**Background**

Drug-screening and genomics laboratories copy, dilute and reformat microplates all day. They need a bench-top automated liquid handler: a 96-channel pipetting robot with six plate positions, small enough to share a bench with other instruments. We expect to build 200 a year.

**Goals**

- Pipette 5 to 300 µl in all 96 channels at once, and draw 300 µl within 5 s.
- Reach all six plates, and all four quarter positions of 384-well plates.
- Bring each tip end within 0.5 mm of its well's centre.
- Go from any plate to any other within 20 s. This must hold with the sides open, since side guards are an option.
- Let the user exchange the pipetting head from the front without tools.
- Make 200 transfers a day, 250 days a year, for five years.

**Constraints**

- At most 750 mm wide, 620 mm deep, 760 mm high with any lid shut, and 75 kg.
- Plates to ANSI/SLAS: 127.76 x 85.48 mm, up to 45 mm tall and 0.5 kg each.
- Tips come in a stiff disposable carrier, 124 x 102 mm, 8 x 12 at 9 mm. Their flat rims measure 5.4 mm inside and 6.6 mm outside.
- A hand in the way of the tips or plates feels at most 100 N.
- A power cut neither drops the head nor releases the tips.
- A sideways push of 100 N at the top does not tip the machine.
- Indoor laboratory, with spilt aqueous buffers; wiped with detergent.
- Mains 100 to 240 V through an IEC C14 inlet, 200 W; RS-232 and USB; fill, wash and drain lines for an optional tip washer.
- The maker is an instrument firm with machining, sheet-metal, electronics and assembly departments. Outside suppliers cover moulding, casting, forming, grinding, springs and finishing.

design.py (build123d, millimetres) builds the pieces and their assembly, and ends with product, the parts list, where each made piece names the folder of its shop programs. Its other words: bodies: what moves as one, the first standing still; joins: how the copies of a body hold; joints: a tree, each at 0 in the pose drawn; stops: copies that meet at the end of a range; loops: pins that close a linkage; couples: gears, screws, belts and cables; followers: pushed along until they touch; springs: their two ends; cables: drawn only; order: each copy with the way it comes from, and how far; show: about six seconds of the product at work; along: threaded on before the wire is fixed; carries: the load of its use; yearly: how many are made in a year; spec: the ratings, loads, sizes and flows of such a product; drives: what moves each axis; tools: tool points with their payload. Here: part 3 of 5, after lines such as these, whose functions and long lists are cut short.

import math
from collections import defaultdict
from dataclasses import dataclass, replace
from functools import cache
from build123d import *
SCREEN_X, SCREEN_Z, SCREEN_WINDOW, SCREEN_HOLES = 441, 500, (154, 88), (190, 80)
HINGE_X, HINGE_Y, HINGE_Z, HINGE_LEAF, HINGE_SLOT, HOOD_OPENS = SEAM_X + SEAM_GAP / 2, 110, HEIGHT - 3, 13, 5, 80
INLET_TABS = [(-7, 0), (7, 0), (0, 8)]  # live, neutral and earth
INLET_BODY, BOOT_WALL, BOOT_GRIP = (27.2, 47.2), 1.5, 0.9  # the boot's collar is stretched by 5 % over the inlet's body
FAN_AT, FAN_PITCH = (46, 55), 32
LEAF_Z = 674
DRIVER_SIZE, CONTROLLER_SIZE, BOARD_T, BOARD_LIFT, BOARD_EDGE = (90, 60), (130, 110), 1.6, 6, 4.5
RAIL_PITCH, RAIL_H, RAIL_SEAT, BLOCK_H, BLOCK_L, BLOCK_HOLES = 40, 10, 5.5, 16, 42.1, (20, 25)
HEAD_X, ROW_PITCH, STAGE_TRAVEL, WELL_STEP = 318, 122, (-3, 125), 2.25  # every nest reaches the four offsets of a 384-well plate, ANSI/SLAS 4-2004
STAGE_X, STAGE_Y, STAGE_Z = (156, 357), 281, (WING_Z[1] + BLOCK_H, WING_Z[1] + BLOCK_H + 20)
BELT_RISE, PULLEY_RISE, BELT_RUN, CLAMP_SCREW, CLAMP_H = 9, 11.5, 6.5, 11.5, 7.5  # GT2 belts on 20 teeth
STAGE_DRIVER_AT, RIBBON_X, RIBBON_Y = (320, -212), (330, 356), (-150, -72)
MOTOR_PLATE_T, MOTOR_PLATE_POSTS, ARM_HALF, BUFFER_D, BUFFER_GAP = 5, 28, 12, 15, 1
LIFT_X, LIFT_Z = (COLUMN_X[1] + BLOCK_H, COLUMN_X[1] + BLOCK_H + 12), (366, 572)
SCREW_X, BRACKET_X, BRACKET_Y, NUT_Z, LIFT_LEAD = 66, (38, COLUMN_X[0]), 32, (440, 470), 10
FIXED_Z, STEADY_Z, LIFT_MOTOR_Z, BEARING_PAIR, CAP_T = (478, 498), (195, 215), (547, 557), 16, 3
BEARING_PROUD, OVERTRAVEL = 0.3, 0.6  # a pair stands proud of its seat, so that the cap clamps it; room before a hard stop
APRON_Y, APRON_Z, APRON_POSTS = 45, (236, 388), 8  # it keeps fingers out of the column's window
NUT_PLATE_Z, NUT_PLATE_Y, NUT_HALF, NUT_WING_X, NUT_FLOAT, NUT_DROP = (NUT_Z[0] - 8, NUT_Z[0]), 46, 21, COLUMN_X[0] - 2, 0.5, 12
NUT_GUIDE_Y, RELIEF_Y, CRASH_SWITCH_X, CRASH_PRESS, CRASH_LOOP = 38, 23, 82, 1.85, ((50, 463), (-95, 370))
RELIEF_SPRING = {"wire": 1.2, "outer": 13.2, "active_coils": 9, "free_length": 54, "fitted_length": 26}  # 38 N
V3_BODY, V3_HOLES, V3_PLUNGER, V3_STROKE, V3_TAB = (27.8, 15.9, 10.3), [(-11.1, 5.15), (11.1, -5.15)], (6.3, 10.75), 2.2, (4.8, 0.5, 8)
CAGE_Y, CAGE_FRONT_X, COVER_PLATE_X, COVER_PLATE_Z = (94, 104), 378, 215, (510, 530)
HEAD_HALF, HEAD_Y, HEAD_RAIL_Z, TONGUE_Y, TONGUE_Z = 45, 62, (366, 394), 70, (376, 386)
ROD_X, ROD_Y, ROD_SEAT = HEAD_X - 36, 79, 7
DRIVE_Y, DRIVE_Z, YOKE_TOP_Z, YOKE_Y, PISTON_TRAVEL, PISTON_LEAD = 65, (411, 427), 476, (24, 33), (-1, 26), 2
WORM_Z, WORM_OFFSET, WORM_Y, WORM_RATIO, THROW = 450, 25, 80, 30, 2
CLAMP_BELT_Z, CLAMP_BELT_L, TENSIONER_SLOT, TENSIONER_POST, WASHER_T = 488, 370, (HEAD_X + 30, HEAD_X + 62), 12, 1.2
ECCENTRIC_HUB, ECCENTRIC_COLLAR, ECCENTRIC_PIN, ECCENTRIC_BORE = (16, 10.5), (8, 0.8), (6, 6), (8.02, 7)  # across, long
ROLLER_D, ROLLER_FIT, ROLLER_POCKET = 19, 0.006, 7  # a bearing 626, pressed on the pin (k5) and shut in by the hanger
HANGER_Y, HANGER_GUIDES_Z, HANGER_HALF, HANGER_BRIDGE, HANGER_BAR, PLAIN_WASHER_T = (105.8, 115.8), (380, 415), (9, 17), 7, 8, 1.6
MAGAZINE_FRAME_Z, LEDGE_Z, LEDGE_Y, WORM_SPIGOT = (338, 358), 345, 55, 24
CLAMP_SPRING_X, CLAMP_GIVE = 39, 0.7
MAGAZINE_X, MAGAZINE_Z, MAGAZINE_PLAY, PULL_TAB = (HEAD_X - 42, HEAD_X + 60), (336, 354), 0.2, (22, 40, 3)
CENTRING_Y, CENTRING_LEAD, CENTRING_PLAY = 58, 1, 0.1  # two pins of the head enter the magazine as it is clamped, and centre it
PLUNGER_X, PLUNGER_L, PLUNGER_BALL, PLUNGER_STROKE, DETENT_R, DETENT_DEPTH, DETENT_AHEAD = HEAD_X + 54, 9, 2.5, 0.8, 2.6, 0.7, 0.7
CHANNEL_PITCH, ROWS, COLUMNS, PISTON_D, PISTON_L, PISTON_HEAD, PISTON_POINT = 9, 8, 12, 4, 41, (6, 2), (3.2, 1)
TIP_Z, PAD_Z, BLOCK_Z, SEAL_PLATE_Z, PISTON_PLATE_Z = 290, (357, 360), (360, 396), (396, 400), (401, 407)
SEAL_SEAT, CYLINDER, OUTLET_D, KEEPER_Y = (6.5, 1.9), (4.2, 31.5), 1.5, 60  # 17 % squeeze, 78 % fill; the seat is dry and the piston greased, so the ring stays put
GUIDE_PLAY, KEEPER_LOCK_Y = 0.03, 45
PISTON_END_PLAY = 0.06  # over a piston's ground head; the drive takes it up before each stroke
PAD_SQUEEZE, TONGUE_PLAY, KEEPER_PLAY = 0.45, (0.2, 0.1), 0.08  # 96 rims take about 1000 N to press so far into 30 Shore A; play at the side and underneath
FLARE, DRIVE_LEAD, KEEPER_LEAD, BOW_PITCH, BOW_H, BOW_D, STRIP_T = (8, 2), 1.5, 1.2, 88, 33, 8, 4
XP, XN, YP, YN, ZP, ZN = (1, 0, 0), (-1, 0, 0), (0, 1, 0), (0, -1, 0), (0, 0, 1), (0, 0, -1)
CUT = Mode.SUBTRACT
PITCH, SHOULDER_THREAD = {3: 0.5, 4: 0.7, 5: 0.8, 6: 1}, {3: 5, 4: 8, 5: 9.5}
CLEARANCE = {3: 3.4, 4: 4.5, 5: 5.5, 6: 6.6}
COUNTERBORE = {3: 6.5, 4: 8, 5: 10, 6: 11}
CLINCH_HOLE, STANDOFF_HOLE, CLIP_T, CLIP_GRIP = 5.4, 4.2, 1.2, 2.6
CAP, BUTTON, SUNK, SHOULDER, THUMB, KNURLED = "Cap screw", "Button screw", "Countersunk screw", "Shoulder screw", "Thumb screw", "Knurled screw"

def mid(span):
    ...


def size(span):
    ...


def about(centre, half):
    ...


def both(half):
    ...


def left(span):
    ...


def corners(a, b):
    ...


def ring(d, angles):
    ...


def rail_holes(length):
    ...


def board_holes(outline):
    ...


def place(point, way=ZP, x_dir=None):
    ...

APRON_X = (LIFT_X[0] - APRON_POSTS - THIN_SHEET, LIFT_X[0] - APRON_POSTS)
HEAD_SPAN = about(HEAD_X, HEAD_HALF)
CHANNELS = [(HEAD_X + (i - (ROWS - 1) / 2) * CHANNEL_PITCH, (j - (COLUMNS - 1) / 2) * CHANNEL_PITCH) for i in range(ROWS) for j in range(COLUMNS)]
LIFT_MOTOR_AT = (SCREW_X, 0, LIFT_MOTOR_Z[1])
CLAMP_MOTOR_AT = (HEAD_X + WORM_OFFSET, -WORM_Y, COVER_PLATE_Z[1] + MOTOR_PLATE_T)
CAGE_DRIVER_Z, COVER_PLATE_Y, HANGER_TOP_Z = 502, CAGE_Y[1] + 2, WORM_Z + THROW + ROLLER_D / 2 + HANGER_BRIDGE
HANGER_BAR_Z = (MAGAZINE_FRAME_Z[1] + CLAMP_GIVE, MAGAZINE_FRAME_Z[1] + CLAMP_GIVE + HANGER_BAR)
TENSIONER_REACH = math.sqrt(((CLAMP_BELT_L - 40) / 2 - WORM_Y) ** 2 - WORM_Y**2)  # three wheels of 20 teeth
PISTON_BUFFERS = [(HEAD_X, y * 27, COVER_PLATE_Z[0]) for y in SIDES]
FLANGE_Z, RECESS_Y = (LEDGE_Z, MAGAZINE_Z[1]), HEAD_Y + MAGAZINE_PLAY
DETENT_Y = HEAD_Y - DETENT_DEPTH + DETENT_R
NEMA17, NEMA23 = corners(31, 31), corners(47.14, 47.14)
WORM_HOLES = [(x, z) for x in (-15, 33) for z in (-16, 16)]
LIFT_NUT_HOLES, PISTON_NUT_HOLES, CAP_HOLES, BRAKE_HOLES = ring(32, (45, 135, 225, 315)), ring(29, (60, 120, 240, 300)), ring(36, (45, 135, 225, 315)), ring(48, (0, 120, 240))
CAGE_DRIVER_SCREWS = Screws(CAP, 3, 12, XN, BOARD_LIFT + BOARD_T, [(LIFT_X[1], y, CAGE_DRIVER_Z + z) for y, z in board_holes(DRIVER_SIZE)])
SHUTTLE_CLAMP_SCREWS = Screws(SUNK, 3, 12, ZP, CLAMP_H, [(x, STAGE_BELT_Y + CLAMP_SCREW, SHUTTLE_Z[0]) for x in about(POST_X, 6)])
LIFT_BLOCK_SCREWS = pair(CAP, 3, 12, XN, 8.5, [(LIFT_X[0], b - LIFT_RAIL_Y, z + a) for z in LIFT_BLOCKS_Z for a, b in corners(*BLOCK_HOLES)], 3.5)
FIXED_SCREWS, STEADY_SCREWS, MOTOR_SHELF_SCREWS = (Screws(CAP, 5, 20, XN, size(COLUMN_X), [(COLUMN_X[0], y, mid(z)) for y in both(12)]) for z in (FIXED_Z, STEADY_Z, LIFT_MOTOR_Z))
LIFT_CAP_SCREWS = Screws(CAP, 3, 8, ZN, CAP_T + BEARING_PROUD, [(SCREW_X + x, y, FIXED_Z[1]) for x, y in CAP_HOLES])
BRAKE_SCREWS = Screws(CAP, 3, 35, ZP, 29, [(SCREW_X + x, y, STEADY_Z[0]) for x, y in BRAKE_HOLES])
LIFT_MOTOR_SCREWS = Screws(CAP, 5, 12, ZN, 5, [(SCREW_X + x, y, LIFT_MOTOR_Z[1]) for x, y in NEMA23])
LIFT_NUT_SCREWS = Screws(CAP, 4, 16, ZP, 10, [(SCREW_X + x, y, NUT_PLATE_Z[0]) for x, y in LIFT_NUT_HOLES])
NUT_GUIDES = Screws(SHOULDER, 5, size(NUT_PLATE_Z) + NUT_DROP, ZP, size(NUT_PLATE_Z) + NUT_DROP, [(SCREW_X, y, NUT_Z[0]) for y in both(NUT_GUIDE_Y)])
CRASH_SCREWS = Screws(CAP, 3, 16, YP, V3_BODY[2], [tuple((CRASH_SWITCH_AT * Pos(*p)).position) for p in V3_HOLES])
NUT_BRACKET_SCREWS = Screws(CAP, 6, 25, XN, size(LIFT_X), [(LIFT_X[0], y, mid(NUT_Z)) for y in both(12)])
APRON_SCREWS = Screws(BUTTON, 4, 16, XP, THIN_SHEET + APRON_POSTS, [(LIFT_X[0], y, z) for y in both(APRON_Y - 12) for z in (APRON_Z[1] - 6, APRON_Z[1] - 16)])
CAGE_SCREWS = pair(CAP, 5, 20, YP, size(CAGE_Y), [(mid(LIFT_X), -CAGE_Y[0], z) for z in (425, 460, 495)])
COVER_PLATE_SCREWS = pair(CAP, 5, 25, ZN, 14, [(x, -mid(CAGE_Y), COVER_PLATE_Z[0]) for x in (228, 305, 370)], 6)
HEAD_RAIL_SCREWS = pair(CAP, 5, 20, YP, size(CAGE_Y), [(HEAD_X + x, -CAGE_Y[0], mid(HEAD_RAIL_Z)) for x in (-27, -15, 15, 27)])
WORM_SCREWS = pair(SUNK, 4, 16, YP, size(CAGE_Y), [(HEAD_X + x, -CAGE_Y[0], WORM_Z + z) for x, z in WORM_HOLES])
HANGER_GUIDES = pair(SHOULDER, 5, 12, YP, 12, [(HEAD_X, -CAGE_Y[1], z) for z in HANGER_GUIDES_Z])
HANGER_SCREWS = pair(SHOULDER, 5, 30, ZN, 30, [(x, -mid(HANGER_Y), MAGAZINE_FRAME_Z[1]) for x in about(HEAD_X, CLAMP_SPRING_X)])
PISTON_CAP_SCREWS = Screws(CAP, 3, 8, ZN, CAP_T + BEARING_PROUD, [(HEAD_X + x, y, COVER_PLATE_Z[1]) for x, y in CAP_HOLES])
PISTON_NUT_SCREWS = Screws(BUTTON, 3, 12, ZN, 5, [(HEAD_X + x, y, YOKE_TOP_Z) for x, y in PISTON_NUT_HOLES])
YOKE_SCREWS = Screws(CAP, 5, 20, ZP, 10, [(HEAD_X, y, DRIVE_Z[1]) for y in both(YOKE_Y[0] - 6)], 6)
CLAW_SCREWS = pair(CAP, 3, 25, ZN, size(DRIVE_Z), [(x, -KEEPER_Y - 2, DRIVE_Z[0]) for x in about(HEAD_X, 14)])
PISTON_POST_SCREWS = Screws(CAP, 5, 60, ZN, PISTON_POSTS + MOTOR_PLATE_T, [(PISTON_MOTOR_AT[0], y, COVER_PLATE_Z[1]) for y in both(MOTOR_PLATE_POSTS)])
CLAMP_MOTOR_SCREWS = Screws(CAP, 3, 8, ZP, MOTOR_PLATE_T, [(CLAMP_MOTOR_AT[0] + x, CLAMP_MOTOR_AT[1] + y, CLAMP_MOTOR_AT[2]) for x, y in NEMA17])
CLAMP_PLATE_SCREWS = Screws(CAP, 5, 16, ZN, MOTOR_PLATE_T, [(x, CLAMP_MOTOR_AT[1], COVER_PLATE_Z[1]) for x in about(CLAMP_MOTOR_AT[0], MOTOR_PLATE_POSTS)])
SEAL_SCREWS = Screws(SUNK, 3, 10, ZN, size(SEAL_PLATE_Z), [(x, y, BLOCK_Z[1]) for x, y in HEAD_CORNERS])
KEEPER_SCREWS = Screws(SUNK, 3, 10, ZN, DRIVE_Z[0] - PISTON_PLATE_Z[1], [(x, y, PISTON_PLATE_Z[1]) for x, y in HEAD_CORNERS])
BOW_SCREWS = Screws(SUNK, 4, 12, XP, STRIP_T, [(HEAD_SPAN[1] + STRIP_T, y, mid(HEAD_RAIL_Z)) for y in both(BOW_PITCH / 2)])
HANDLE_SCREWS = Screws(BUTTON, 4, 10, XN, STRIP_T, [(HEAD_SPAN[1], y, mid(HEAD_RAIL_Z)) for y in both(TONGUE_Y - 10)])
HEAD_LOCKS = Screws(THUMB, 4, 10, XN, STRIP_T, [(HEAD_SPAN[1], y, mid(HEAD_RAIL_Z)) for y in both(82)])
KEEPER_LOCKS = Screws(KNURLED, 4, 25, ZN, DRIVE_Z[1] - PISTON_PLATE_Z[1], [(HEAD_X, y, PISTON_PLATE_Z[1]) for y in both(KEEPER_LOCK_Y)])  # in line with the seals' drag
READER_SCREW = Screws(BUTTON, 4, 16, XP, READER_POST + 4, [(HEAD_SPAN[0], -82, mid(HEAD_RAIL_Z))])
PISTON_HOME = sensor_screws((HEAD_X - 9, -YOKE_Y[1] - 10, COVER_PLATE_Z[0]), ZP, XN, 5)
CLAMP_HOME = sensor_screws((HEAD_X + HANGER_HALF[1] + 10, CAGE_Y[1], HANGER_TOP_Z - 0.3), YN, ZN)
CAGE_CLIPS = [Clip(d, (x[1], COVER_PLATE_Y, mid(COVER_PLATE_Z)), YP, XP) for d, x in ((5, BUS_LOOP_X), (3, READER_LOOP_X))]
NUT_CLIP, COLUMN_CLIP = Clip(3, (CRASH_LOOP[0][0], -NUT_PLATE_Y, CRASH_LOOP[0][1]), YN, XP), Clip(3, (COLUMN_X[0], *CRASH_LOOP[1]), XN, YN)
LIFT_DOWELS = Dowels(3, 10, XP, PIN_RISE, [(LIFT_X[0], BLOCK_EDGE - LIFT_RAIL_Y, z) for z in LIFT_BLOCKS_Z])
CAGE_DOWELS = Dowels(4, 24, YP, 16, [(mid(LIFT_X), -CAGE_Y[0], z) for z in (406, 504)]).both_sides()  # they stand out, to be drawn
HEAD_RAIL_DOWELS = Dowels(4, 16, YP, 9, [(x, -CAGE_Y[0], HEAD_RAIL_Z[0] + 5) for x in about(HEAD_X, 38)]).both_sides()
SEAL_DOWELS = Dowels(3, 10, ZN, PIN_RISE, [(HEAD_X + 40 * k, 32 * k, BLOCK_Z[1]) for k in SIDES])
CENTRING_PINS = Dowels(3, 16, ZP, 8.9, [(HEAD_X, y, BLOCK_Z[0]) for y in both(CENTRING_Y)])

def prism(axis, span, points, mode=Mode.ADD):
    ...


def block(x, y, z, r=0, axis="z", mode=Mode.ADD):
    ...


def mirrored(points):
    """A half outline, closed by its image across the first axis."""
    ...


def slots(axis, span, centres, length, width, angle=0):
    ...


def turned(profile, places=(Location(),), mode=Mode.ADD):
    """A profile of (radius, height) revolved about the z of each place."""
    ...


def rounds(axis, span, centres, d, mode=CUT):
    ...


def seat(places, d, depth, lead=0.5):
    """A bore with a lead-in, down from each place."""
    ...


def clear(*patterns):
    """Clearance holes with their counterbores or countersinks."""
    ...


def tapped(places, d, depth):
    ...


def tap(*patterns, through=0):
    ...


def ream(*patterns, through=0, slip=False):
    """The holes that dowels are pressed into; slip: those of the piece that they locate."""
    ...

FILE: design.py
# ---------------------------------------------------------------- lift
def bracket(z):
    prism("z", z, mirrored([(BRACKET_X[1], -BRACKET_Y), (BRACKET_X[0] - 1, -BRACKET_Y, 4)]))


def bearing_pair_seat(x, z):
    seat([place((x, 0, z[1]))], 26, BEARING_PAIR - BEARING_PROUD)  # two 7000 bearings, H7
    rounds("z", z, [(x, 0)], 21)


def make_fixed_bearing_block():
    with BuildPart() as fixed:
        bracket(FIXED_Z)
        bearing_pair_seat(SCREW_X, FIXED_Z)
        tap(FIXED_SCREWS, LIFT_CAP_SCREWS)
    return fixed.part


def make_steady_bearing_block():
    with BuildPart() as steady:
        bracket(STEADY_Z)
        seat([place((SCREW_X, 0, STEADY_Z[1]))], 22, 7.5)  # bearing 608, H7
        rounds("z", STEADY_Z, [(SCREW_X, 0)], 17)
        tap(STEADY_SCREWS, BRAKE_SCREWS)
    return steady.part


def make_motor_shelf():
    with BuildPart() as shelf:
        bracket(LIFT_MOTOR_Z)
        seat([place(LIFT_MOTOR_AT)], 38.2, size(LIFT_MOTOR_Z))  # NEMA 23 pilot
        tap(MOTOR_SHELF_SCREWS)
        tap(LIFT_MOTOR_SCREWS, through=size(LIFT_MOTOR_Z))
    return shelf.part


def make_bearing_cap():
    with BuildPart() as cap:
        block(both(19), both(19), (0, CAP_T), 5)
        rounds("z", (0, CAP_T), [(0, 0)], 21)
        rounds("z", (0, CAP_T), CAP_HOLES, CLEARANCE[3])
    return cap.part


def make_nut_bracket():
    with BuildPart() as holder:
        half = [(LIFT_X[0], -NUT_HALF), (NUT_WING_X, -NUT_HALF, 6.2), (NUT_WING_X, -NUT_PLATE_Y, 1), (SCREW_X - NUT_HALF, -NUT_PLATE_Y, 3)]
        prism("z", NUT_Z, mirrored(half))
        rounds("z", NUT_Z, [(SCREW_X, 0)], 26)  # clear of the nut
        rounds("z", (NUT_Z[0], NUT_Z[0] + RELIEF_SPRING["fitted_length"]), [(SCREW_X, y) for y in both(RELIEF_Y)], 14)
        tap(NUT_GUIDES, NUT_BRACKET_SCREWS, CRASH_SCREWS, NUT_CLIP.screw)
    return holder.part


def make_nut_plate():
    """Its ear holds the crash switch shut."""
    with BuildPart() as plate:
        (x0, x1), y = about(SCREW_X, NUT_HALF), NUT_PLATE_Y
        ear, tip = CRASH_SWITCH_X - V3_PLUNGER[0] - 8, -y - V3_BODY[2]
        prism("z", NUT_PLATE_Z, [(x0, -y, 3), (ear, -y, 6.2), (ear, tip, 3), (x1, tip, 3), (x1, y, 3), (x0, y, 3)])
        seat([place((SCREW_X, 0, NUT_PLATE_Z[0]), ZN)], 24.1, size(NUT_PLATE_Z))
        rounds("z", NUT_PLATE_Z, [s[:2] for s in NUT_GUIDES.spots], NUT_GUIDES.d + 1 + 2 * NUT_FLOAT)
        tap(LIFT_NUT_SCREWS, through=size(NUT_PLATE_Z))
    return plate.part


def make_lift_plate():
    with BuildPart() as plate:
        block(LIFT_X, both(CAGE_Y[0]), LIFT_Z)
        clear(*LIFT_BLOCK_SCREWS, NUT_BRACKET_SCREWS)
        tap(*CAGE_SCREWS)
        tap(CAGE_DRIVER_SCREWS, APRON_SCREWS, through=size(LIFT_X))
        ream(LIFT_DOWELS, *CAGE_DOWELS)
    return plate.part


def make_apron():
    with BuildPart() as apron:
        block(APRON_X, both(APRON_Y), APRON_Z, 4, "x")
        clear(APRON_SCREWS)
    return apron.part


# ---------------------------------------------------------------- cage, piston drive and clamp
def make_cage_wall():
    with BuildPart() as wall:
        y, z = left(CAGE_Y), (HEAD_RAIL_Z[0], COVER_PLATE_Z[0])
        prism("y", y, [(LIFT_X[0], z[0] + 30), (LIFT_X[0] + 110, z[0], 20), (CAGE_FRONT_X, z[0], 4), (CAGE_FRONT_X, z[1]), (LIFT_X[0], z[1])])
        prism("y", y, [(LIFT_X[1] + 14, z[0] + 48, 10), (HEAD_SPAN[0] - 4, z[0] + 24, 10), (HEAD_SPAN[0] - 4, z[1] - 24, 20), (LIFT_X[1] + 14, z[1] - 24, 20)], CUT)
        seat([place((HEAD_X, y[1], WORM_Z), YP)], WORM_SPIGOT + 0.02, size(CAGE_Y))
        ream(CAGE_DOWELS[0], HEAD_RAIL_DOWELS[0], through=size(CAGE_Y), slip=True)
        clear(CAGE_SCREWS[0], HEAD_RAIL_SCREWS[0], WORM_SCREWS[0])
        clear(replace(WORM_SCREWS[1], spots=[(x, y[0], z) for x, _, z in WORM_SCREWS[1].spots]))  # countersunk for the right side too
        tap(COVER_PLATE_SCREWS[0])
        tap(HANGER_GUIDES[0], through=size(CAGE_Y))
        rounds("y", y, [s[::2] for s in CLAMP_HOME.spots], CLAMP_HOME.d)
    return wall.part


def make_cover_plate():
    with BuildPart() as plate:
        y, lug = COVER_PLATE_Y, TENSIONER_SLOT[1] + 10
        prism("z", COVER_PLATE_Z, mirrored([(COVER_PLATE_X, -y, 4), (CAGE_FRONT_X, -y, 4), (CAGE_FRONT_X, -16, 6.2), (lug, -16, 4)]))
        bearing_pair_seat(HEAD_X, COVER_PLATE_Z)
        rounds("z", COVER_PLATE_Z, [CLAMP_MOTOR_AT[:2]], 22)  # the clamp's motor goes in with its coupling on
        rounds("z", (COVER_PLATE_Z[1] - 4, COVER_PLATE_Z[1]), [s[:2] for s in CLAMP_MOTOR_SCREWS.spots], COUNTERBORE[3])
        seat([place((ROD_X, y, COVER_PLATE_Z[0]), ZN) for y in both(ROD_Y)], 10.02, ROD_SEAT + 5.5)
        slots("z", COVER_PLATE_Z, [(mid(TENSIONER_SLOT), 0)], size(TENSIONER_SLOT), 11)  # the clamp belt's idler: slid back, it gives 9 mm of slack
        clear(*COVER_PLATE_SCREWS)
        tap(PISTON_CAP_SCREWS, PISTON_POST_SCREWS, CLAMP_PLATE_SCREWS, PISTON_HOME, *(clip.screw for clip in CAGE_CLIPS))
        tapped([place(p, ZN) for p in PISTON_BUFFERS], 4, 12)
    return plate.part


def flared(span, low, high, rise):
    """The side view of a slide that opens at both ends; its upper face opens by rise."""
    (x0, x1), (length, drop) = span, FLARE
    return [(x0, low - drop), (x0 + length, low), (x1 - length, low), (x1, low - drop), (x1, high + rise), (x1 - length, high), (x0 + length, high), (x0, high + rise)]


def make_head_rail():
    with BuildPart() as rail:
        block(HEAD_SPAN, left((HEAD_Y + 1, CAGE_Y[0])), HEAD_RAIL_Z)
        prism("y", left((HEAD_Y, TONGUE_Y + TONGUE_PLAY[0])), flared(HEAD_SPAN, TONGUE_Z[0] - TONGUE_PLAY[1], TONGUE_Z[1], FLARE[1]), CUT)
        seat([place((x, -ROD_Y, HEAD_RAIL_Z[1])) for x in (ROD_X, 2 * HEAD_X - ROD_X)], 10.02, ROD_SEAT)
        tap(HEAD_RAIL_SCREWS[0], READER_SCREW)
        tapped(HEAD_LOCKS.seats(0)[:1], 4, 8)
        ream(HEAD_RAIL_DOWELS[0])
    return rail.part


def make_drive_plate():
    with BuildPart() as plate:
        x, ear, y = HEAD_SPAN, about(ROD_X, 12.5), DRIVE_Y
        prism("z", DRIVE_Z, mirrored([(ear[0], -ROD_Y - 13, 10), (ear[1], -ROD_Y - 13, 10), (ear[1], -y, 3.5), (x[1], -y)]))
        chamfer(plate.edges().group_by(Axis.Z)[0].sort_by(Axis.X)[-1], DRIVE_LEAD)
        seat([place((ROD_X, y, DRIVE_Z[1])) for y in both(ROD_Y)], 19.03, size(DRIVE_Z))  # ball bushes, bonded in line with their rods
        rounds("z", DRIVE_Z, [(HEAD_X, 0)], 16)
        clear(YOKE_SCREWS, *CLAW_SCREWS, KEEPER_LOCKS)
    return plate.part


def make_yoke():
    with BuildPart() as yoke:
        x, z, (foot, top) = about(HEAD_X, 15), (DRIVE_Z[1], YOKE_TOP_Z), YOKE_Y
        half = [(foot, z[0]), (foot, z[1] - 22, 10), (top, z[1] - 8, 5), (top, z[1])]
        prism("x", x, half + [(-p[0], *p[1:]) for p in reversed(half)])
        seat([place((HEAD_X, 0, z[1]))], 20.1, size(z))
        tap(YOKE_SCREWS, PISTON_NUT_SCREWS)
    return yoke.part


def make_claw():
    with BuildPart() as claw:
        x, under = about(HEAD_X, 20), PISTON_PLATE_Z[1] - KEEPER_PLAY
        block(x, (-KEEPER_Y - 5.5, 4.5 - KEEPER_Y), (PISTON_PLATE_Z[0] + 1, DRIVE_Z[0]))
        prism("y", (-KEEPER_Y + 1.5, 0), flared(x, under, DRIVE_Z[0], 0), CUT)
        tap(CLAW_SCREWS[0], through=DRIVE_Z[0] - PISTON_PLATE_Z[0])
    return claw.part


def make_eccentric(grinding_stock=0):
    with BuildPart() as eccentric:
        hub, collar = ECCENTRIC_HUB[1], ECCENTRIC_HUB[1] + ECCENTRIC_COLLAR[1]
        rounds("z", (0, hub), [(0, 0)], ECCENTRIC_HUB[0], Mode.ADD)
        rounds("z", (hub, collar), [(0, THROW)], ECCENTRIC_COLLAR[0], Mode.ADD)
        rounds("z", (collar, collar + ECCENTRIC_PIN[1]), [(0, THROW)], ECCENTRIC_PIN[0] + ROLLER_FIT + 2 * grinding_stock, Mode.ADD)
        rounds("z", (0, ECCENTRIC_BORE[1]), [(0, 0)], ECCENTRIC_BORE[0])
        rounds("y", (0, 9), [(0, 3.5)], 3)  # M3 set screw
    return eccentric.part

def make_hanger():
    with BuildPart() as hanger:
        y, (z0, z1), (stem, head), bar, top = left(HANGER_Y), HANGER_BAR_Z, HANGER_HALF, CLAMP_SPRING_X + 8, WORM_Z + THROW
        half = [(bar, z0, 1), (bar, z1, 1), (stem, z1, 4), (stem, top - 24, 4), (head, top - 12, 4), (head, HANGER_TOP_Z, 1)]
        prism("y", y, [(HEAD_X + p[0], *p[1:]) for p in half] + [(HEAD_X - p[0], *p[1:]) for p in reversed(half)])
        slots("y", (y[1] - ROLLER_POCKET, y[1]), [(HEAD_X, top - 0.1)], ROLLER_D + 2 * THROW + 1, ROLLER_D + 0.2)  # it hangs on the pocket's upper face
        slots("y", y, [(HEAD_X, z + THROW) for z in HANGER_GUIDES_Z], 6.2 + 2 * THROW, 6.1, 90)
        rounds("z", HANGER_BAR_Z, [s[:2] for s in HANGER_SCREWS[0].spots], 6.4)
    return hanger.part


def make_magazine_frame():
    with BuildPart() as frame:
        (x0, x1), (rear, front), ear, horn = MAGAZINE_X, about(HEAD_X, CLAMP_SPRING_X + 6), mid(HANGER_Y) + 6, RECESS_Y + PLUNGER_L
        side = [(front, -horn, 6.2), (front, -ear, 4), (rear, -ear, 6), (HEAD_X - 78, -HEAD_Y, 12)]
        prism("z", MAGAZINE_FRAME_Z, mirrored([(x0 + 4, -LEDGE_Y, 7), (x1, -LEDGE_Y, 3), (x1, -horn, 2), *side]))
        mouth = [(x1 - 3, -RECESS_Y), (x1, -RECESS_Y - 1.5), (x1 + 10, -RECESS_Y - 1.5)]
        prism("z", (LEDGE_Z, MAGAZINE_FRAME_Z[1]), mirrored([(x0 - MAGAZINE_PLAY, -RECESS_Y, 3.5), *mouth]), CUT)
        tap(*HANGER_SCREWS)
        rounds("y", both(horn), [(PLUNGER_X, mid(FLANGE_Z))], 4)  # M4
    return frame.part


# ---------------------------------------------------------------- the exchangeable head
def channel_places(z):
    return [Pos(x, y, z) for x, y in CHANNELS]


def make_cylinder_block():
    with BuildPart() as cylinders:
        block(HEAD_SPAN, both(HEAD_Y), BLOCK_Z)
        block(HEAD_SPAN, both(TONGUE_Y), TONGUE_Z, 4)
        (seal, seal_depth), (bore, depth), outlet = SEAL_SEAT, CYLINDER, OUTLET_D / 2
        cone = (bore / 2 - outlet) * math.tan(math.radians(20))
        turned([(0, 0), (seal / 2 + 0.25, 0), (seal / 2, -0.25), (seal / 2, -seal_depth), (bore / 2, -seal_depth), (bore / 2, -depth), (outlet, -depth - cone), (outlet, -size(BLOCK_Z)), (0, -size(BLOCK_Z))], channel_places(BLOCK_Z[1]), CUT)
        tap(SEAL_SCREWS, HANDLE_SCREWS)
        ream(SEAL_DOWELS, CENTRING_PINS)
    return cylinders.part


def make_seal_plate():
    with BuildPart() as plate:
        block(HEAD_SPAN, both(HEAD_Y - 7), SEAL_PLATE_Z, 3)
        rounds("z", SEAL_PLATE_Z, CHANNELS, PISTON_D + GUIDE_PLAY)
        ream(SEAL_DOWELS, through=size(SEAL_PLATE_Z), slip=True)
        clear(SEAL_SCREWS)
    return plate.part


def make_piston_plate():
    with BuildPart() as plate:
        block(HEAD_SPAN, both(HEAD_Y - 7), PISTON_PLATE_Z, 3)
        rounds("z", PISTON_PLATE_Z, CHANNELS, PISTON_D + 0.2)
        rounds("z", (PISTON_PLATE_Z[1] - PISTON_HEAD[1] - PISTON_END_PLAY, PISTON_PLATE_Z[1]), CHANNELS, PISTON_HEAD[0] + 0.4)
        tap(KEEPER_SCREWS, KEEPER_LOCKS, through=size(PISTON_PLATE_Z))
    return plate.part


def make_keeper():
    with BuildPart() as keeper:
        z = (PISTON_PLATE_Z[1], DRIVE_Z[0])
        block(HEAD_SPAN, both(KEEPER_Y - 1.7), z, 3)
        chamfer(keeper.faces().sort_by(Axis.Z)[-1].edges(), KEEPER_LEAD)
        clear(KEEPER_SCREWS, KEEPER_LOCKS)
    return keeper.part


def make_piston():
    with BuildPart() as piston:
        r, head = PISTON_D / 2, PISTON_HEAD[0] / 2
        turned([(0, 0), (head - 0.2, 0), (head, -0.2), (head, -PISTON_HEAD[1]), (r, -PISTON_HEAD[1]), (r, PISTON_POINT[1] - PISTON_L), (PISTON_POINT[0] / 2, -PISTON_L), (0, -PISTON_L)])
    return piston.part


def make_pad():
    with BuildPart() as pad:
        block(about(HEAD_X, 40), both(CENTRING_Y - 3), PAD_Z, 3)
        rounds("z", PAD_Z, CHANNELS, 2.5)
    return pad.part


def make_head_handle():
    with BuildPart() as handle:
        x = (HEAD_SPAN[1], HEAD_SPAN[1] + STRIP_T)
        block(x, both(90), about(mid(HEAD_RAIL_Z), 10), 5, "x")
        clear(HANDLE_SCREWS, HEAD_LOCKS, BOW_SCREWS)
    return handle.part


def make_board(outline_size):
    with BuildPart() as board:
        block(both(outline_size[0] / 2), both(outline_size[1] / 2), (0, BOARD_T))
        rounds("z", (0, BOARD_T), board_holes(outline_size), 3.2)
    return board.part


def make_driver_board():
    return make_board(DRIVER_SIZE)


def make_controller_board():
    return make_board(CONTROLLER_SIZE)


# ---------------------------------------------------------------- bought parts
def revolved(profile):
    with BuildPart() as part:
        turned(profile)
    return part.part


def make_sleeve(bore, d, length):
    return revolved([(bore / 2, 0), (d / 2, 0), (d / 2, length), (bore / 2, length)])


def hexagon(span, flats, mode=Mode.ADD):
    with BuildSketch(Plane.XY.offset(span[0])) as shape:
        RegularPolygon(flats / 2, 6, major_radius=False)
    extrude(shape.sketch, amount=size(span), mode=mode)


def make_screw(kind, d, length):
    r, end = d / 2, 0.12 * d
    shank = [(0, -length), (r - end, -length), (r, end - length)]
    if kind == CAP:
        head, top = {3: 2.75, 4: 3.5, 5: 4.25, 6: 5}[d], d
        profile, key = [*shank, (r, 0), (head, 0), (head, 0.9 * d), (0.9 * head, d)], {3: 2.5, 4: 3, 5: 4, 6: 5}[d]
    elif kind == BUTTON:
        head, top = 0.95 * d, 0.55 * d
        profile, key = [*shank, (r, 0), (head, 0), (head, 0.08 * d), (0.86 * d, 0.22 * d), (0.4 * d, top)], {3: 2, 4: 2.5}[d]
    elif kind == SUNK:
        top, profile, key = 0, [*shank, (r, -0.62 * d), (1.12 * d, 0)], {3: 2, 4: 2.5}[d]
    elif kind == SHOULDER:  # length is the shoulder's
        (head, top, key), thread = {3: (3.5, 3, 2), 4: (4.5, 4, 2.5), 5: (5, 4.5, 3)}[d], length + SHOULDER_THREAD[d]
        profile = [(0, -thread), (r - end, -thread), (r, end - thread), (r, -length), (r + 0.5, -length), (r + 0.5, 0), (head, 0), (head, top)]
    elif kind == KNURLED:  # DIN 464
        top, profile, key = 9.5, [*shank, (r, 0), (4, 0), (4, 6), (7.6, 6), (8, 6.4), (8, 9.1), (7.6, 9.5)], 0
    else:
        top, profile, key = 7, [*shank, (r, 0), (4, 0), (4, 1.5), (5.5, 2), (5.5, 6.5), (5, 7)], 0
    with BuildPart() as screw:
        turned([*profile, (0, top)])
        if key:
            hexagon((top - (0.55 if kind == CAP else 0.44) * d, top), key, CUT)
    return screw.part


def make_set_screw(length):
    with BuildPart() as screw:
        turned([(0, -length), (1.15, -length), (1.5, 0.35 - length), (1.5, 0), (0, 0)])
        hexagon((-1.56, 0), 1.5, CUT)
    return screw.part


def make_nut(d, flats, height):
    with BuildPart() as nut:
        hexagon((0, height), flats)
        turned([(d / 2, 0), (flats / 2, 0), (0.6 * flats, 0.23 * height), (0.6 * flats, 0.77 * height), (flats / 2, height), (d / 2, height)], mode=Mode.INTERSECT)
    return nut.part


def make_insert(d):
    return revolved([(d / 2, 0), (d / 2 + 0.5, 0), (d / 2 + 0.5, -8), (d / 2, -8)])


def make_rubber_foot(d, height, stud, length):
    return revolved([(0, -height), (0.42 * d, -height), (d / 2, -2), (d / 2, 0), (stud / 2, 0), (stud / 2, length), (0, length)])


def make_shelf_buffer():
    r = BUFFER_D / 2
    return revolved([(0, -BUFFER_D), (r, -BUFFER_D), (r, 0), (2, 0), (2, 10), (0, 10)])


def make_dowel(d, length):
    r, end = d / 2, 0.1 * d
    return revolved([(0, 0), (r - end, 0), (r, end), (r, length - end), (r - end, length), (0, length)])


def make_plunger_body():
    r = PLUNGER_BALL / 2 + 0.05
    return revolved([(r, 0), (1.7, 0), (2, -0.3), (2, 0.3 - PLUNGER_L), (1.7, -PLUNGER_L), (0, -PLUNGER_L), (0, -5.5), (r, -5.5)])


def make_plunger_ball():
    with BuildPart() as ball:
        with Locations((0, 0, PLUNGER_STROKE - PLUNGER_BALL / 2)):
            Sphere(PLUNGER_BALL / 2)
    return ball.part


def make_bow():
    """Its feet stand on z = 0, along x."""
    x, z = BOW_PITCH / 2, BOW_H - BOW_D / 2
    with BuildPart() as bow:
        with BuildLine(Plane.XZ) as path:
            FilletPolyline((-x, 0), (-x, z), (x, z), (x, 0), radius=12)
        with BuildSketch() as rod:
            with Locations((-x, 0)):
                Circle(BOW_D / 2)
        sweep(rod.sketch, path.line)
        rounds("z", (0, 10), [(s, 0) for s in both(x)], 4)
    return bow.part


def make_rail(length):
    with BuildPart() as rail:
        half = [(7.5, 0), (7.5, 4.5), (6.3, 5.8), (6.3, 6.8), (7.5, 8), (7.5, RAIL_H)]
        prism("x", both(length / 2), half + [(-y, z) for y, z in reversed(half)])
        with Locations(*[(x, 0, RAIL_H) for x in rail_holes(length)]):
            CounterBoreHole(1.75, 3, RAIL_H - RAIL_SEAT)
    return rail.part


def make_rail_carriage():
    with BuildPart() as carriage:
        block(both(13.35), both(16), (4, BLOCK_H))
        block(both(BLOCK_L / 2), both(15.5), (4, BLOCK_H - 0.6))
        half = [(7.55, 0), (7.55, 4.55), (6.35, 5.85), (6.35, 6.75), (7.55, 7.95), (7.55, RAIL_H + 0.05)]
        prism("x", both(BLOCK_L), half + [(-y, z) for y, z in reversed(half)], CUT)
        rounds("z", (BLOCK_H - 4, BLOCK_H), corners(*BLOCK_HOLES), 3)
    return carriage.part


def make_stepper(frame, length):
    """The flange lies on z = 0, the shaft points up, the plug sits at -y."""
    side, holes, pilot, shaft = (42.3, NEMA17, (22, 2), 5) if frame == 17 else (56.4, NEMA23, (38.1, 1.6), 8)
    with BuildPart() as motor:
        block(both(side / 2), both(side / 2), (-length, 0))
        chamfer(motor.edges().filter_by(Axis.Z), 4)
        rounds("z", (0, pilot[1]), [(0, 0)], pilot[0], Mode.ADD)
        block(both(8), (-side / 2 - 6, -side / 2), (1 - length, 9 - length))
        rounds("z", (-7, pilot[1]), [(0, 0)], shaft + 0.1)
        if frame == 17:
            rounds("z", (-4.5, 0), holes, 3)
        else:
            rounds("z", (-5, 0), holes, 5.1)
            for x, y in holes:
                block(about(x * 1.2, 9.6), about(y * 1.2, 9.6), (-length, -5), 4.8, mode=CUT)
    return motor.part


def flat(d, span):
    block(both(d), (d / 2 - 0.5, d), span, mode=CUT)


def make_stepper_shaft(d, length):
    with BuildPart() as shaft:
        turned([(0, -6.9), (d / 2, -6.9), (d / 2, length - 0.3), (d / 2 - 0.3, length), (0, length)])
        flat(d, (5, length))
    return shaft.part


def pitch_r(teeth):
    return teeth / math.pi


def make_pulley(teeth, bore):
    """GT2; the hub's end lies on z = 0."""
    r, rim = pitch_r(teeth) - 0.254, pitch_r(teeth) + 1.6
    with BuildPart() as pulley:
        turned([(bore / 2, 0), (rim, 0), (rim, 8), (r, 8), (r, 15), (rim, 15), (rim, 16), (bore / 2, 16)])
        rounds("z", (8, 15), ring(2 * r - 0.36, [360 * k / teeth for k in range(teeth)]), 1.14)
        rounds("y", (0, rim), [(0, 3.5)], 3)
    return pulley.part


def make_idler_stud():
    return revolved([(2, 0), (5, 0), (5, 4.4), (3, 4.4), (3, 13.1), (4.5, 13.1), (4.5, 14), (0, 14), (0, 7), (2, 7)])


def make_idler_wheel():
    r = pitch_r(20) - 0.254
    return revolved([(3.03, 4.5), (8.5, 4.5), (8.5, 5.4), (r, 5.4), (r, 12.4), (8.5, 12.4), (8.5, 13), (3.03, 13)])


def make_belt(centres, first=20, second=20):
    """The corded back, from the origin along x."""
    with BuildPart() as belt:
        for grow, mode in ((0.53, Mode.ADD), (-0.254, CUT)):
            a, b = pitch_r(first) + grow, pitch_r(second) + grow
            s = (a - b) / centres
            c = math.sqrt(1 - s * s)
            with BuildSketch(Plane.XY.offset(-3)):
                with BuildLine():
                    p, q = (a * s, a * c), (centres + b * s, b * c)
                    Line(p, q)
                    ThreePointArc(q, (centres + b, 0), (q[0], -q[1]))
                    Line((q[0], -q[1]), (p[0], -p[1]))
                    ThreePointArc((p[0], -p[1]), (-a, 0), p)
                make_face()
            extrude(amount=6, dir=ZP, mode=mode)
    return belt.part


def make_clamp_belt():
    """Round the two worms' pulleys, which lie along y, and the idler toward x."""
    with BuildPart() as belt:
        for grow, mode in ((0.53, Mode.ADD), (-0.254, CUT)):
            with BuildSketch(Plane.XY.offset(-3)):
                Polygon((0, -WORM_Y), (TENSIONER_REACH, 0), (0, WORM_Y), align=None)
                offset(amount=pitch_r(20) + grow)
            extrude(amount=6, mode=mode)
    return belt.part


def make_belt_clamp(plain=False):
    """Its seat lies on z = 0; the belt's two ends meet in it along x, on the +y side of the screws. plain: countersunk from below, not tapped."""
    with BuildPart() as clamp:
        run, spots = CLAMP_SCREW - BELT_RUN, [(x, 0, 0) for x in both(6)]
        block(both(10), (-4, run + 3), (-CLAMP_H, 0))
        block(both(10), about(run, 0.4), (-6.6, 0), mode=CUT)
        if plain:
            clear(replace(SHUTTLE_CLAMP_SCREWS, spots=spots))
        else:
            rounds("z", (-CLAMP_H, 0), [s[:2] for s in spots], 3)
    return clamp.part


def make_ball_screw(thread, tail):
    """The shoulder lies on z = 0, with the journals above and the thread below it."""
    with BuildPart() as screw:
        end = [(0, -thread - tail), (4, -thread - tail), (4, -thread)] if tail else [(0, -thread)]
        turned([*end, (6, -thread), (6, 0), (5, 0), (5, 36), (4, 36), (4, 51), (0, 51)])
        flat(8, (37, 51))
        if tail:
            flat(8, (-thread - tail, -thread - size(STEADY_Z)))
    return screw.part


def make_ball_nut(d, length, flange, thick, flats, holes, hole):
    """The flange seats on z = 0; the body stands above it."""
    with BuildPart() as nut:
        turned([(6.03, -thick), (flange / 2, -thick), (flange / 2, 0), (d / 2, 0), (d / 2, length), (6.03, length)])
        block(both(flats[0] / 2), both(flats[1] / 2), (-thick, length), mode=Mode.INTERSECT)
        rounds("z", (-thick, 0), holes, hole)
    return nut.part


def make_inner_ring(bore, d, width):
    r = bore / 2 + 0.16 * (d - bore)
    return revolved([(bore / 2, 0), (r, 0), (r, width), (bore / 2, width)])


def make_outer_ring(bore, d, width):
    r, lip = bore / 2 + 0.16 * (d - bore) + 0.05, d / 2 - 0.16 * (d - bore)
    return revolved([(r, 0.3), (lip, 0.3), (lip, 0), (d / 2, 0), (d / 2, width), (lip, width), (lip, width - 0.3), (r, width - 0.3)])


def make_brake():
    with BuildPart() as brake:
        turned([(19.5, 0), (28, 0), (28, 29), (7.5, 29), (7.5, 5.2), (19.5, 5.2)])
        rounds("z", (0, 29), [(x, -y) for x, y in BRAKE_HOLES], 3.2)
    return brake.part


def make_brake_rotor():
    with BuildPart() as rotor:
        turned([(4, 0.1), (19, 0.1), (19, 5.1), (7, 5.1), (7, 10), (4, 10)])
        block(both(3), (3.5, 5), (0.1, 10))
    return rotor.part


def make_worm_housing():
    """The output runs along z through the origin, the worm along y at x = WORM_OFFSET."""
    with BuildPart() as housing:
        block((-21, 39), both(22), both(14), 3)
        turned([(8.5, 14), (WORM_SPIGOT / 2, 14), (WORM_SPIGOT / 2, 16), (8.5, 16)])
        rounds("z", both(6), [(0, 0)], 38)
        rounds("z", both(14), [(0, 0)], 8.1)
        rounds("y", both(12), [(WORM_OFFSET, 0)], 13)
        rounds("y", both(22), [(WORM_OFFSET, 0)], 5.1)
        rounds("z", (7, 14), WORM_HOLES, 4)
    return housing.part


def make_worm_wheel():
    with BuildPart() as wheel:
        turned([(0, -14), (4, -14), (4, -5.9), (18.5, -5.9), (18.5, 5.9), (4, 5.9), (4, 21.5), (0, 21.5)])
        flat(8, (15, 21.5))
    return wheel.part


def make_worm():
    with BuildPart() as worm:
        turned([(0, -52), (2.5, -52), (2.5, -11.9), (6, -11.9), (6, 11.9), (2.5, 11.9), (2.5, 52), (0, 52)])
        for span in ((-32, -24), (24, 32)):
            flat(5, span)
    return worm.part


def make_magazine():
    """96 tips of 300 microlitres in a stiff grid, which is thrown away with them. The plungers bear on the rear flanks of its notches, and draw it home."""
    with BuildPart() as magazine:
        (x0, x1), (reach, width, thick), top, plate = MAGAZINE_X, PULL_TAB, PAD_Z[0] + PAD_SQUEEZE, MAGAZINE_Z[1]
        block(MAGAZINE_X, both(HEAD_Y), FLANGE_Z, 4)
        block((x0 + 4.3, x1 - 1), both(LEDGE_Y - 0.3), (MAGAZINE_Z[0], LEDGE_Z), 7)
        block((x1 - 10, x1 + reach), both(width / 2), (plate - thick, plate), 8)
        rounds("z", FLANGE_Z, [(PLUNGER_X + DETENT_AHEAD, y) for y in both(DETENT_Y)], 2 * DETENT_R)
        pin = CENTRING_PINS.d + CENTRING_PLAY
        rounds("z", FLANGE_Z, [(HEAD_X, -CENTRING_Y)], pin)
        slots("z", FLANGE_Z, [(HEAD_X, CENTRING_Y)], pin + 0.8, pin, 90)
        chamfer([e for wire in magazine.faces().sort_by(Axis.Z)[-1].inner_wires() for e in wire.edges()], CENTRING_LEAD)
        turned([(0, TIP_Z), (0.6, TIP_Z), (3, TIP_Z + 40), (3.2, plate), (3.8, plate), (3.8, top - 1), (3.3, top - 1), (3.3, top), (0, top)], channel_places(0))
        turned([(0, TIP_Z), (0.3, TIP_Z), (2.5, TIP_Z + 40), (2.7, top), (0, top)], channel_places(0), CUT)
    return magazine.part


def make_o_ring():
    with BuildPart() as seal:
        Torus(2.75, 0.75)
    return seal.part


def make_sensor(window=None):
    with BuildPart() as sensor:
        block(both(12), both(5), (0, 8), 2)
        rounds("z", (0, 8), [(x, 0) for x in both(8)], 3.2)
        if window == "top":
            block(both(3), both(2), (7.5, 8), mode=CUT)
        elif window == "side":
            block(both(3), (4.5, 5), (2, 6), mode=CUT)
    return sensor.part


def make_microswitch_body():
    """One side lies on z = 0; the plunger points along y."""
    with BuildPart() as body:
        (length, height, thick), (wide, blade, reach) = V3_BODY, V3_TAB
        block(both(length / 2), both(height / 2), (0, thick), 1)
        rounds("z", (0, thick), V3_HOLES, 3.1)
        rounds("y", about(height / 2, 6), [(V3_PLUNGER[0], thick / 2)], 3.4)
        block(about(-9, blade / 2), (-height / 2 - reach, 0), about(thick / 2, wide / 2))  # common
        for y in (4.5, -1.5):  # normally closed, normally open
            block((length / 2, length / 2 + reach), about(y, blade / 2), about(thick / 2, wide / 2))
    return body.part


def make_microswitch_plunger():
    with BuildPart() as plunger:
        x, top = V3_PLUNGER
        rounds("y", (top - 6, top), [(x, V3_BODY[2] / 2)], 3.2, Mode.ADD)
        fillet(plunger.edges().group_by(Axis.Y)[-1], 1)
    return plunger.part


# Stop button 16 mm: its collar seats on z = 0
def make_stop_body():
    return revolved([(0, -9.5), (8, -9.5), (8, 0), (10, 0), (10, 4), (9, 5), (6.7, 5), (6.7, 0), (0, 0)])


def make_stop_head():
    with BuildPart() as head:
        turned([(0, 4.2), (6.65, 4.2), (6.65, 13), (15, 13), (15, 27), (0, 27)])
        fillet(head.edges().group_by(Axis.Z)[-1], 7)
    return head.part


def make_stop_nut():
    """As it sits behind a panel of 2."""
    with BuildPart() as nut:
        turned([(8, -6), (10, -6), (10, -2), (8, -2)])
        rounds("z", (-6, -2), ring(20, range(0, 360, 30)), 2)
    return nut.part


def make_stop_contacts():
    with BuildPart() as contacts:
        block(both(10), both(10), (-15.5, -9.5), 2)
        block(both(8.6), both(8.9), (-28, -15.5))
        for x, y in corners(8.8, 13.3):
            block(about(x, 1.4), about(y, 0.25), (-34, -28))
    return contacts.part


def make_p_clip(d):
    """It seats on z = 0; the cable runs along y, the screw lies at +x."""
    with BuildPart() as clip:
        r = d / 2 + CLIP_T
        block((0, d / 2 + 13), both(5), (0, CLIP_GRIP))
        rounds("y", both(5), [(0, r + 0.01)], 2 * r, Mode.ADD)
        rounds("y", both(5), [(0, r)], d)
        rounds("z", (0, CLIP_GRIP), [(d / 2 + 8, 0)], 4.4)
    return clip.part


def make_clinch_nut():
    return revolved([(2, -0.9), (CLINCH_HOLE / 2, -0.9), (CLINCH_HOLE / 2, 0), (3.95, 0), (3.95, 2), (2, 2)])


def make_nylon_nut():
    with BuildPart() as nut:
        add(make_nut(3, 5.5, 2.4))
        turned([(1.5, 2.4), (2.6, 2.4), (2.6, 3.6), (2.2, 4), (1.5, 4)])
    return nut.part


def make_slab(x, y, z, holes=(), d=4.5):
    with BuildPart() as slab:
        block(x, y, z, 1)
        if holes:
            rounds("z", z, holes, d)
    return slab.part


def make_supply():
    with BuildPart() as supply:
        block(both(107.5), both(57.5), (0, 30))
        block((90.5, 107.5), both(57.5), (14, 30), mode=CUT)
        for k in range(9):
            block((93, 105), about((k - 4) * 9.5, 4), (14, 22))
        slots("z", (28, 30), [(x, 0) for x in range(-90, 76, 15)], 90, 5, 90)
        rounds("z", (0, 4.5), corners(150, 50), 4)
    return supply.part


def make_inlet():
    with BuildPart() as inlet:
        block(both(15.5), both(25.75), (0, 3), 2)
        prism("z", (0, 3), mirrored([(-25, -4, 2), (0, -14), (25, -4, 2)]))
        block(*[both(s / 2) for s in INLET_BODY], (-24, 0), 2)
        block(both(12), (-3.5, 4), (3, 4), 1)  # fuse drawer
        prism("z", (-13, 3), [(-12, -22), (12, -22), (12, -11), (7, -6), (-7, -6), (-12, -11)], CUT)
        block(both(10), (8, 20), (3, 6), 1)
        turned([(0, 0), (1.7, 0), (1.7, 1.325), (3.375, 3), (0, 3)], [Pos(x, 0) for x in both(20)], CUT)
    return inlet.part


def make_inlet_boot():
    with BuildPart() as boot:
        block(*[both(s / 2 + BOOT_WALL) for s in INLET_BODY], (-36, -7), 2 + BOOT_WALL)
        block(*[both(s / 2) for s in INLET_BODY], (-36 + BOOT_WALL, -24), 2, mode=CUT)
        block(*[both(s / 2 - BOOT_GRIP) for s in INLET_BODY], (-24, -7), 2 - BOOT_GRIP, mode=CUT)
        rounds("z", (-36, -36 + BOOT_WALL), INLET_TABS, 4)
    return boot.part


def make_cord_socket():
    """IEC 60320 C13, as it sits in the inlet."""
    with BuildPart() as socket:
        prism("z", (-13, 3), [(-11.8, -21.8), (11.8, -21.8), (11.8, -11.1), (6.9, -6.2), (-6.9, -6.2), (-11.8, -11.1)])
        block(both(13), (-23, -5), (3, 30), 4)
        turned([(0, 30), (7, 30), (4.5, 48), (0, 48)], [Pos(0, -14)])
    return socket.part


def make_wall_plug():
    """Three pins; it lies on z = 0 and its cord leaves toward +y."""
    with BuildPart() as plug:
        prism("z", (0, 20), [(-18, -40, 3), (18, -40, 3), (18, -18, 10), (6, 0), (-6, 0), (-18, -18, 10)])
        rounds("y", (-59, -40), [(-9.5, 8), (0, 13), (9.5, 8)], 4, Mode.ADD)
    return plug.part


def make_d_socket(width, pitch):
    with BuildPart() as socket:
        block(both(pitch / 2 + 3), both(6.2), (0, 1), 1)
        prism("z", (1, 7), [(-width / 2, 4, 1.5), (1.4 - width / 2, -4, 1.5), (width / 2 - 1.4, -4, 1.5), (width / 2, 4, 1.5)])
        block(both(width / 2), both(5.2), (-9, 0), 3)
        rounds("z", (0, 1), [(x, 0) for x in both(pitch / 2)], 3.1)
    return socket.part


def make_usb_socket():
    with BuildPart() as socket:
        turned([(0, -18), (6, -18), (6, 0), (8.5, 0), (8.5, 2), (0, 2)])
        block(both(4.5), both(1.7), (-5, 2), mode=CUT)
    return socket.part


def make_fluid_coupling():
    with BuildPart() as coupling:
        turned([(1.5, -18), (3, -18), (3, -26), (5.4, -26), (5.4, -16), (4.5, -16), (4.5, -14), (6, -14), (6, 0), (8.5, 0), (8.5, 12), (8, 13), (5, 13), (5, 7), (1.5, 7)])
        block(both(6), (7, 15), (8, 9))
        block(both(6), (14, 15), (1, 9))
    return coupling.part


def make_fluid_plug():
    return revolved([(1, 7), (5, 7), (5, 13), (3, 13), (3, 16), (1.7, 16), (1.7, 21), (2.2, 21), (1.5, 25), (1, 25)])


def make_fan():
    with BuildPart() as fan:
        block(both(20), both(20), (0, 10), 3)
        turned([(10.5, 0), (18.7, 0), (18.7, 10), (10.5, 10)], mode=CUT)
        for angle in range(0, 360, 72):
            with Locations(Rot(0, 0, angle) * Pos(14.5, 0, 5) * Rot(35, 0, 0)):
                Box(9.2, 7, 0.8)
        rounds("z", (0, 10), corners(FAN_PITCH, FAN_PITCH), 3.5)
    return fan.part


def make_fan_guard():
    with BuildPart() as guard:
        for r in (6, 12, 18):
            turned([(r - 0.7, 3), (r + 0.7, 3), (r + 0.7, 4.4), (r - 0.7, 4.4)])
        for angle in range(45, 360, 90):
            with Locations(Rot(0, 0, angle)):
                with Locations((12.3, 0, 2.6)):
                    Box(14, 1.2, 1.2)
                with Locations((18.9, 0, 1.6)):
                    Box(1.4, 1.2, 3.2)
        turned([(1.7, 0), (3.6, 0), (3.6, 1), (1.7, 1)], [Pos(x, y) for x, y in corners(FAN_PITCH, FAN_PITCH)])
    return guard.part


def make_screen():
    with BuildPart() as screen:
        block(both(82), both(49), (2, 8), 3)
        block(both(100), both(49), (0, 2), 3)
        block(both(70), both(35), (-10, 0), 2)
        rounds("z", (0, 2), corners(*SCREEN_HOLES), CLEARANCE[4])
    return screen.part


def make_hinge_leaf(side):
    """The pin lies along y through the origin; side -1 is the fixed leaf, which carries the pin."""
    with BuildPart() as leaf:
        under = LEAF_Z - HINGE_Z
        block(sorted((side * 3.5, side * 20)), both(25), (under, under + 2))
        for y in ((-25, -12), (12, 25)) if side < 0 else ((-11.9, 11.9),):
            rounds("y", y, [(0, 0)], 6, Mode.ADD)
            block(sorted((side * 1.2, side * 4)), y, (under, under + 2))
        rounds("y", both(12), [(0, 0)], 3 if side < 0 else 3.06, Mode.ADD if side < 0 else CUT)
        turned([(0, 0), (1.7, 0), (1.7, 0.325), (3.375, 2), (0, 2)], [Pos(side * HINGE_LEAF, y, under) for y in both(15)], CUT)
    return leaf.part


# Gas spring with eyes 6/15, as sold
GAS_L = 145  # length extended, between the eyes' middles
GAS_STROKE = 40  # stroke
GAS_ROD = 6  # rod diameter
GAS_TUBE = 15  # tube diameter
GAS_BODY = 70  # tube length
GAS_PIN = 6.1  # hole in the eye
GAS_EYE = 12  # eye's outer diameter
GAS_T = 6  # eye's thickness
GAS_END = 16  # eye's middle to its shoulder


def gas_helper(x, way):
    with BuildPart() as eye:  # a flat eye at x, its neck pointing along way
        Cylinder(GAS_EYE / 2, GAS_T)
        with Locations((way * (GAS_END - 3) / 2, 0, 0)):
            Box(GAS_END - 3, 0.8 * GAS_EYE, GAS_T)
        with Locations(Location((way * (GAS_END - 1.5), 0, 0), (0, 90, 0))):
            Cylinder(0.45 * GAS_EYE, 3)  # the round shoulder
        Cylinder(GAS_PIN / 2, GAS_T, mode=Mode.SUBTRACT)
    return eye.part.moved(Location((x, 0, 0)))


def make_gas_tube():
    with BuildPart() as tube:
        with Locations(Location((GAS_END, 0, 0), (0, 90, 0))):
            Cylinder(GAS_TUBE / 2, GAS_BODY, align=(Align.CENTER, Align.CENTER, Align.MIN))
        fillet(tube.faces().sort_by(Axis.X)[0].edges(), 0.2 * GAS_TUBE)
        fillet(tube.faces().sort_by(Axis.X)[-1].edges(), 0.1 * GAS_TUBE)
        with Locations(Location((GAS_END + GAS_BODY - 0.6 * GAS_TUBE, 0, 0), (0, 90, 0))):
            Torus(GAS_TUBE / 2 + 0.6, 1.2, mode=Mode.SUBTRACT)  # the groove rolled in to hold the rod's guide
        with Locations(Location((GAS_END + GAS_BODY, 0, 0), (0, 90, 0))):
            Cylinder(GAS_ROD / 2 + 0.1, GAS_BODY - 6, align=(Align.CENTER, Align.CENTER, Align.MAX), mode=Mode.SUBTRACT)
        add(gas_helper(0, 1))
    return tube.part


def make_gas_rod():
    with BuildPart() as rod:
        with Locations(Location((GAS_L - GAS_END, 0, 0), (0, 90, 0))):
            Cylinder(GAS_ROD / 2, GAS_L - 2 * GAS_END - 8 - GAS_STROKE, align=(Align.CENTER, Align.CENTER, Align.MAX))  # its inner end stops short of the tube's end when pushed in
        add(gas_helper(GAS_L, -1))
    return rod.part


def make_cable_clip():
    with BuildPart() as clip:
        prism("x", both(9), [(-12, 0), (12, 0), (12, 10, 2), (-2, 13), (-9, 9), (-8, 8), (-2, 11), (10, 8.5, 1), (10, 2), (-12, 2)])
    return clip.part


def make_ribbon():
    with BuildPart() as ribbon:
        z = STAGE_Z[1]
        prism("x", RIBBON_X, [(RIBBON_Y[0], z + 12), (RIBBON_Y[1], z + 12, 5.9), (RIBBON_Y[1], z, 5.9), (RIBBON_Y[0], z), (RIBBON_Y[0], z + 1), (RIBBON_Y[1] - 1, z + 1, 4.9), (RIBBON_Y[1] - 1, z + 11, 4.9), (RIBBON_Y[0], z + 11)])
    return ribbon.part


# ---------------------------------------------------------------- order of assembly: where each copy sits, and how it gets there
PLACED, BODIES, JOINS, SPRINGS, LOCATOR_SLIDES = defaultdict(list), defaultdict(list), [], [], []
HERE = Location()


def screw_name(s):
    return f"{s.kind} {s.d + 1}x{s.length}" if s.kind == SHOULDER else f"{s.kind} M{s.d}x{s.length}"


SCREW_SIZES, DOWEL_SIZES = {}, {}
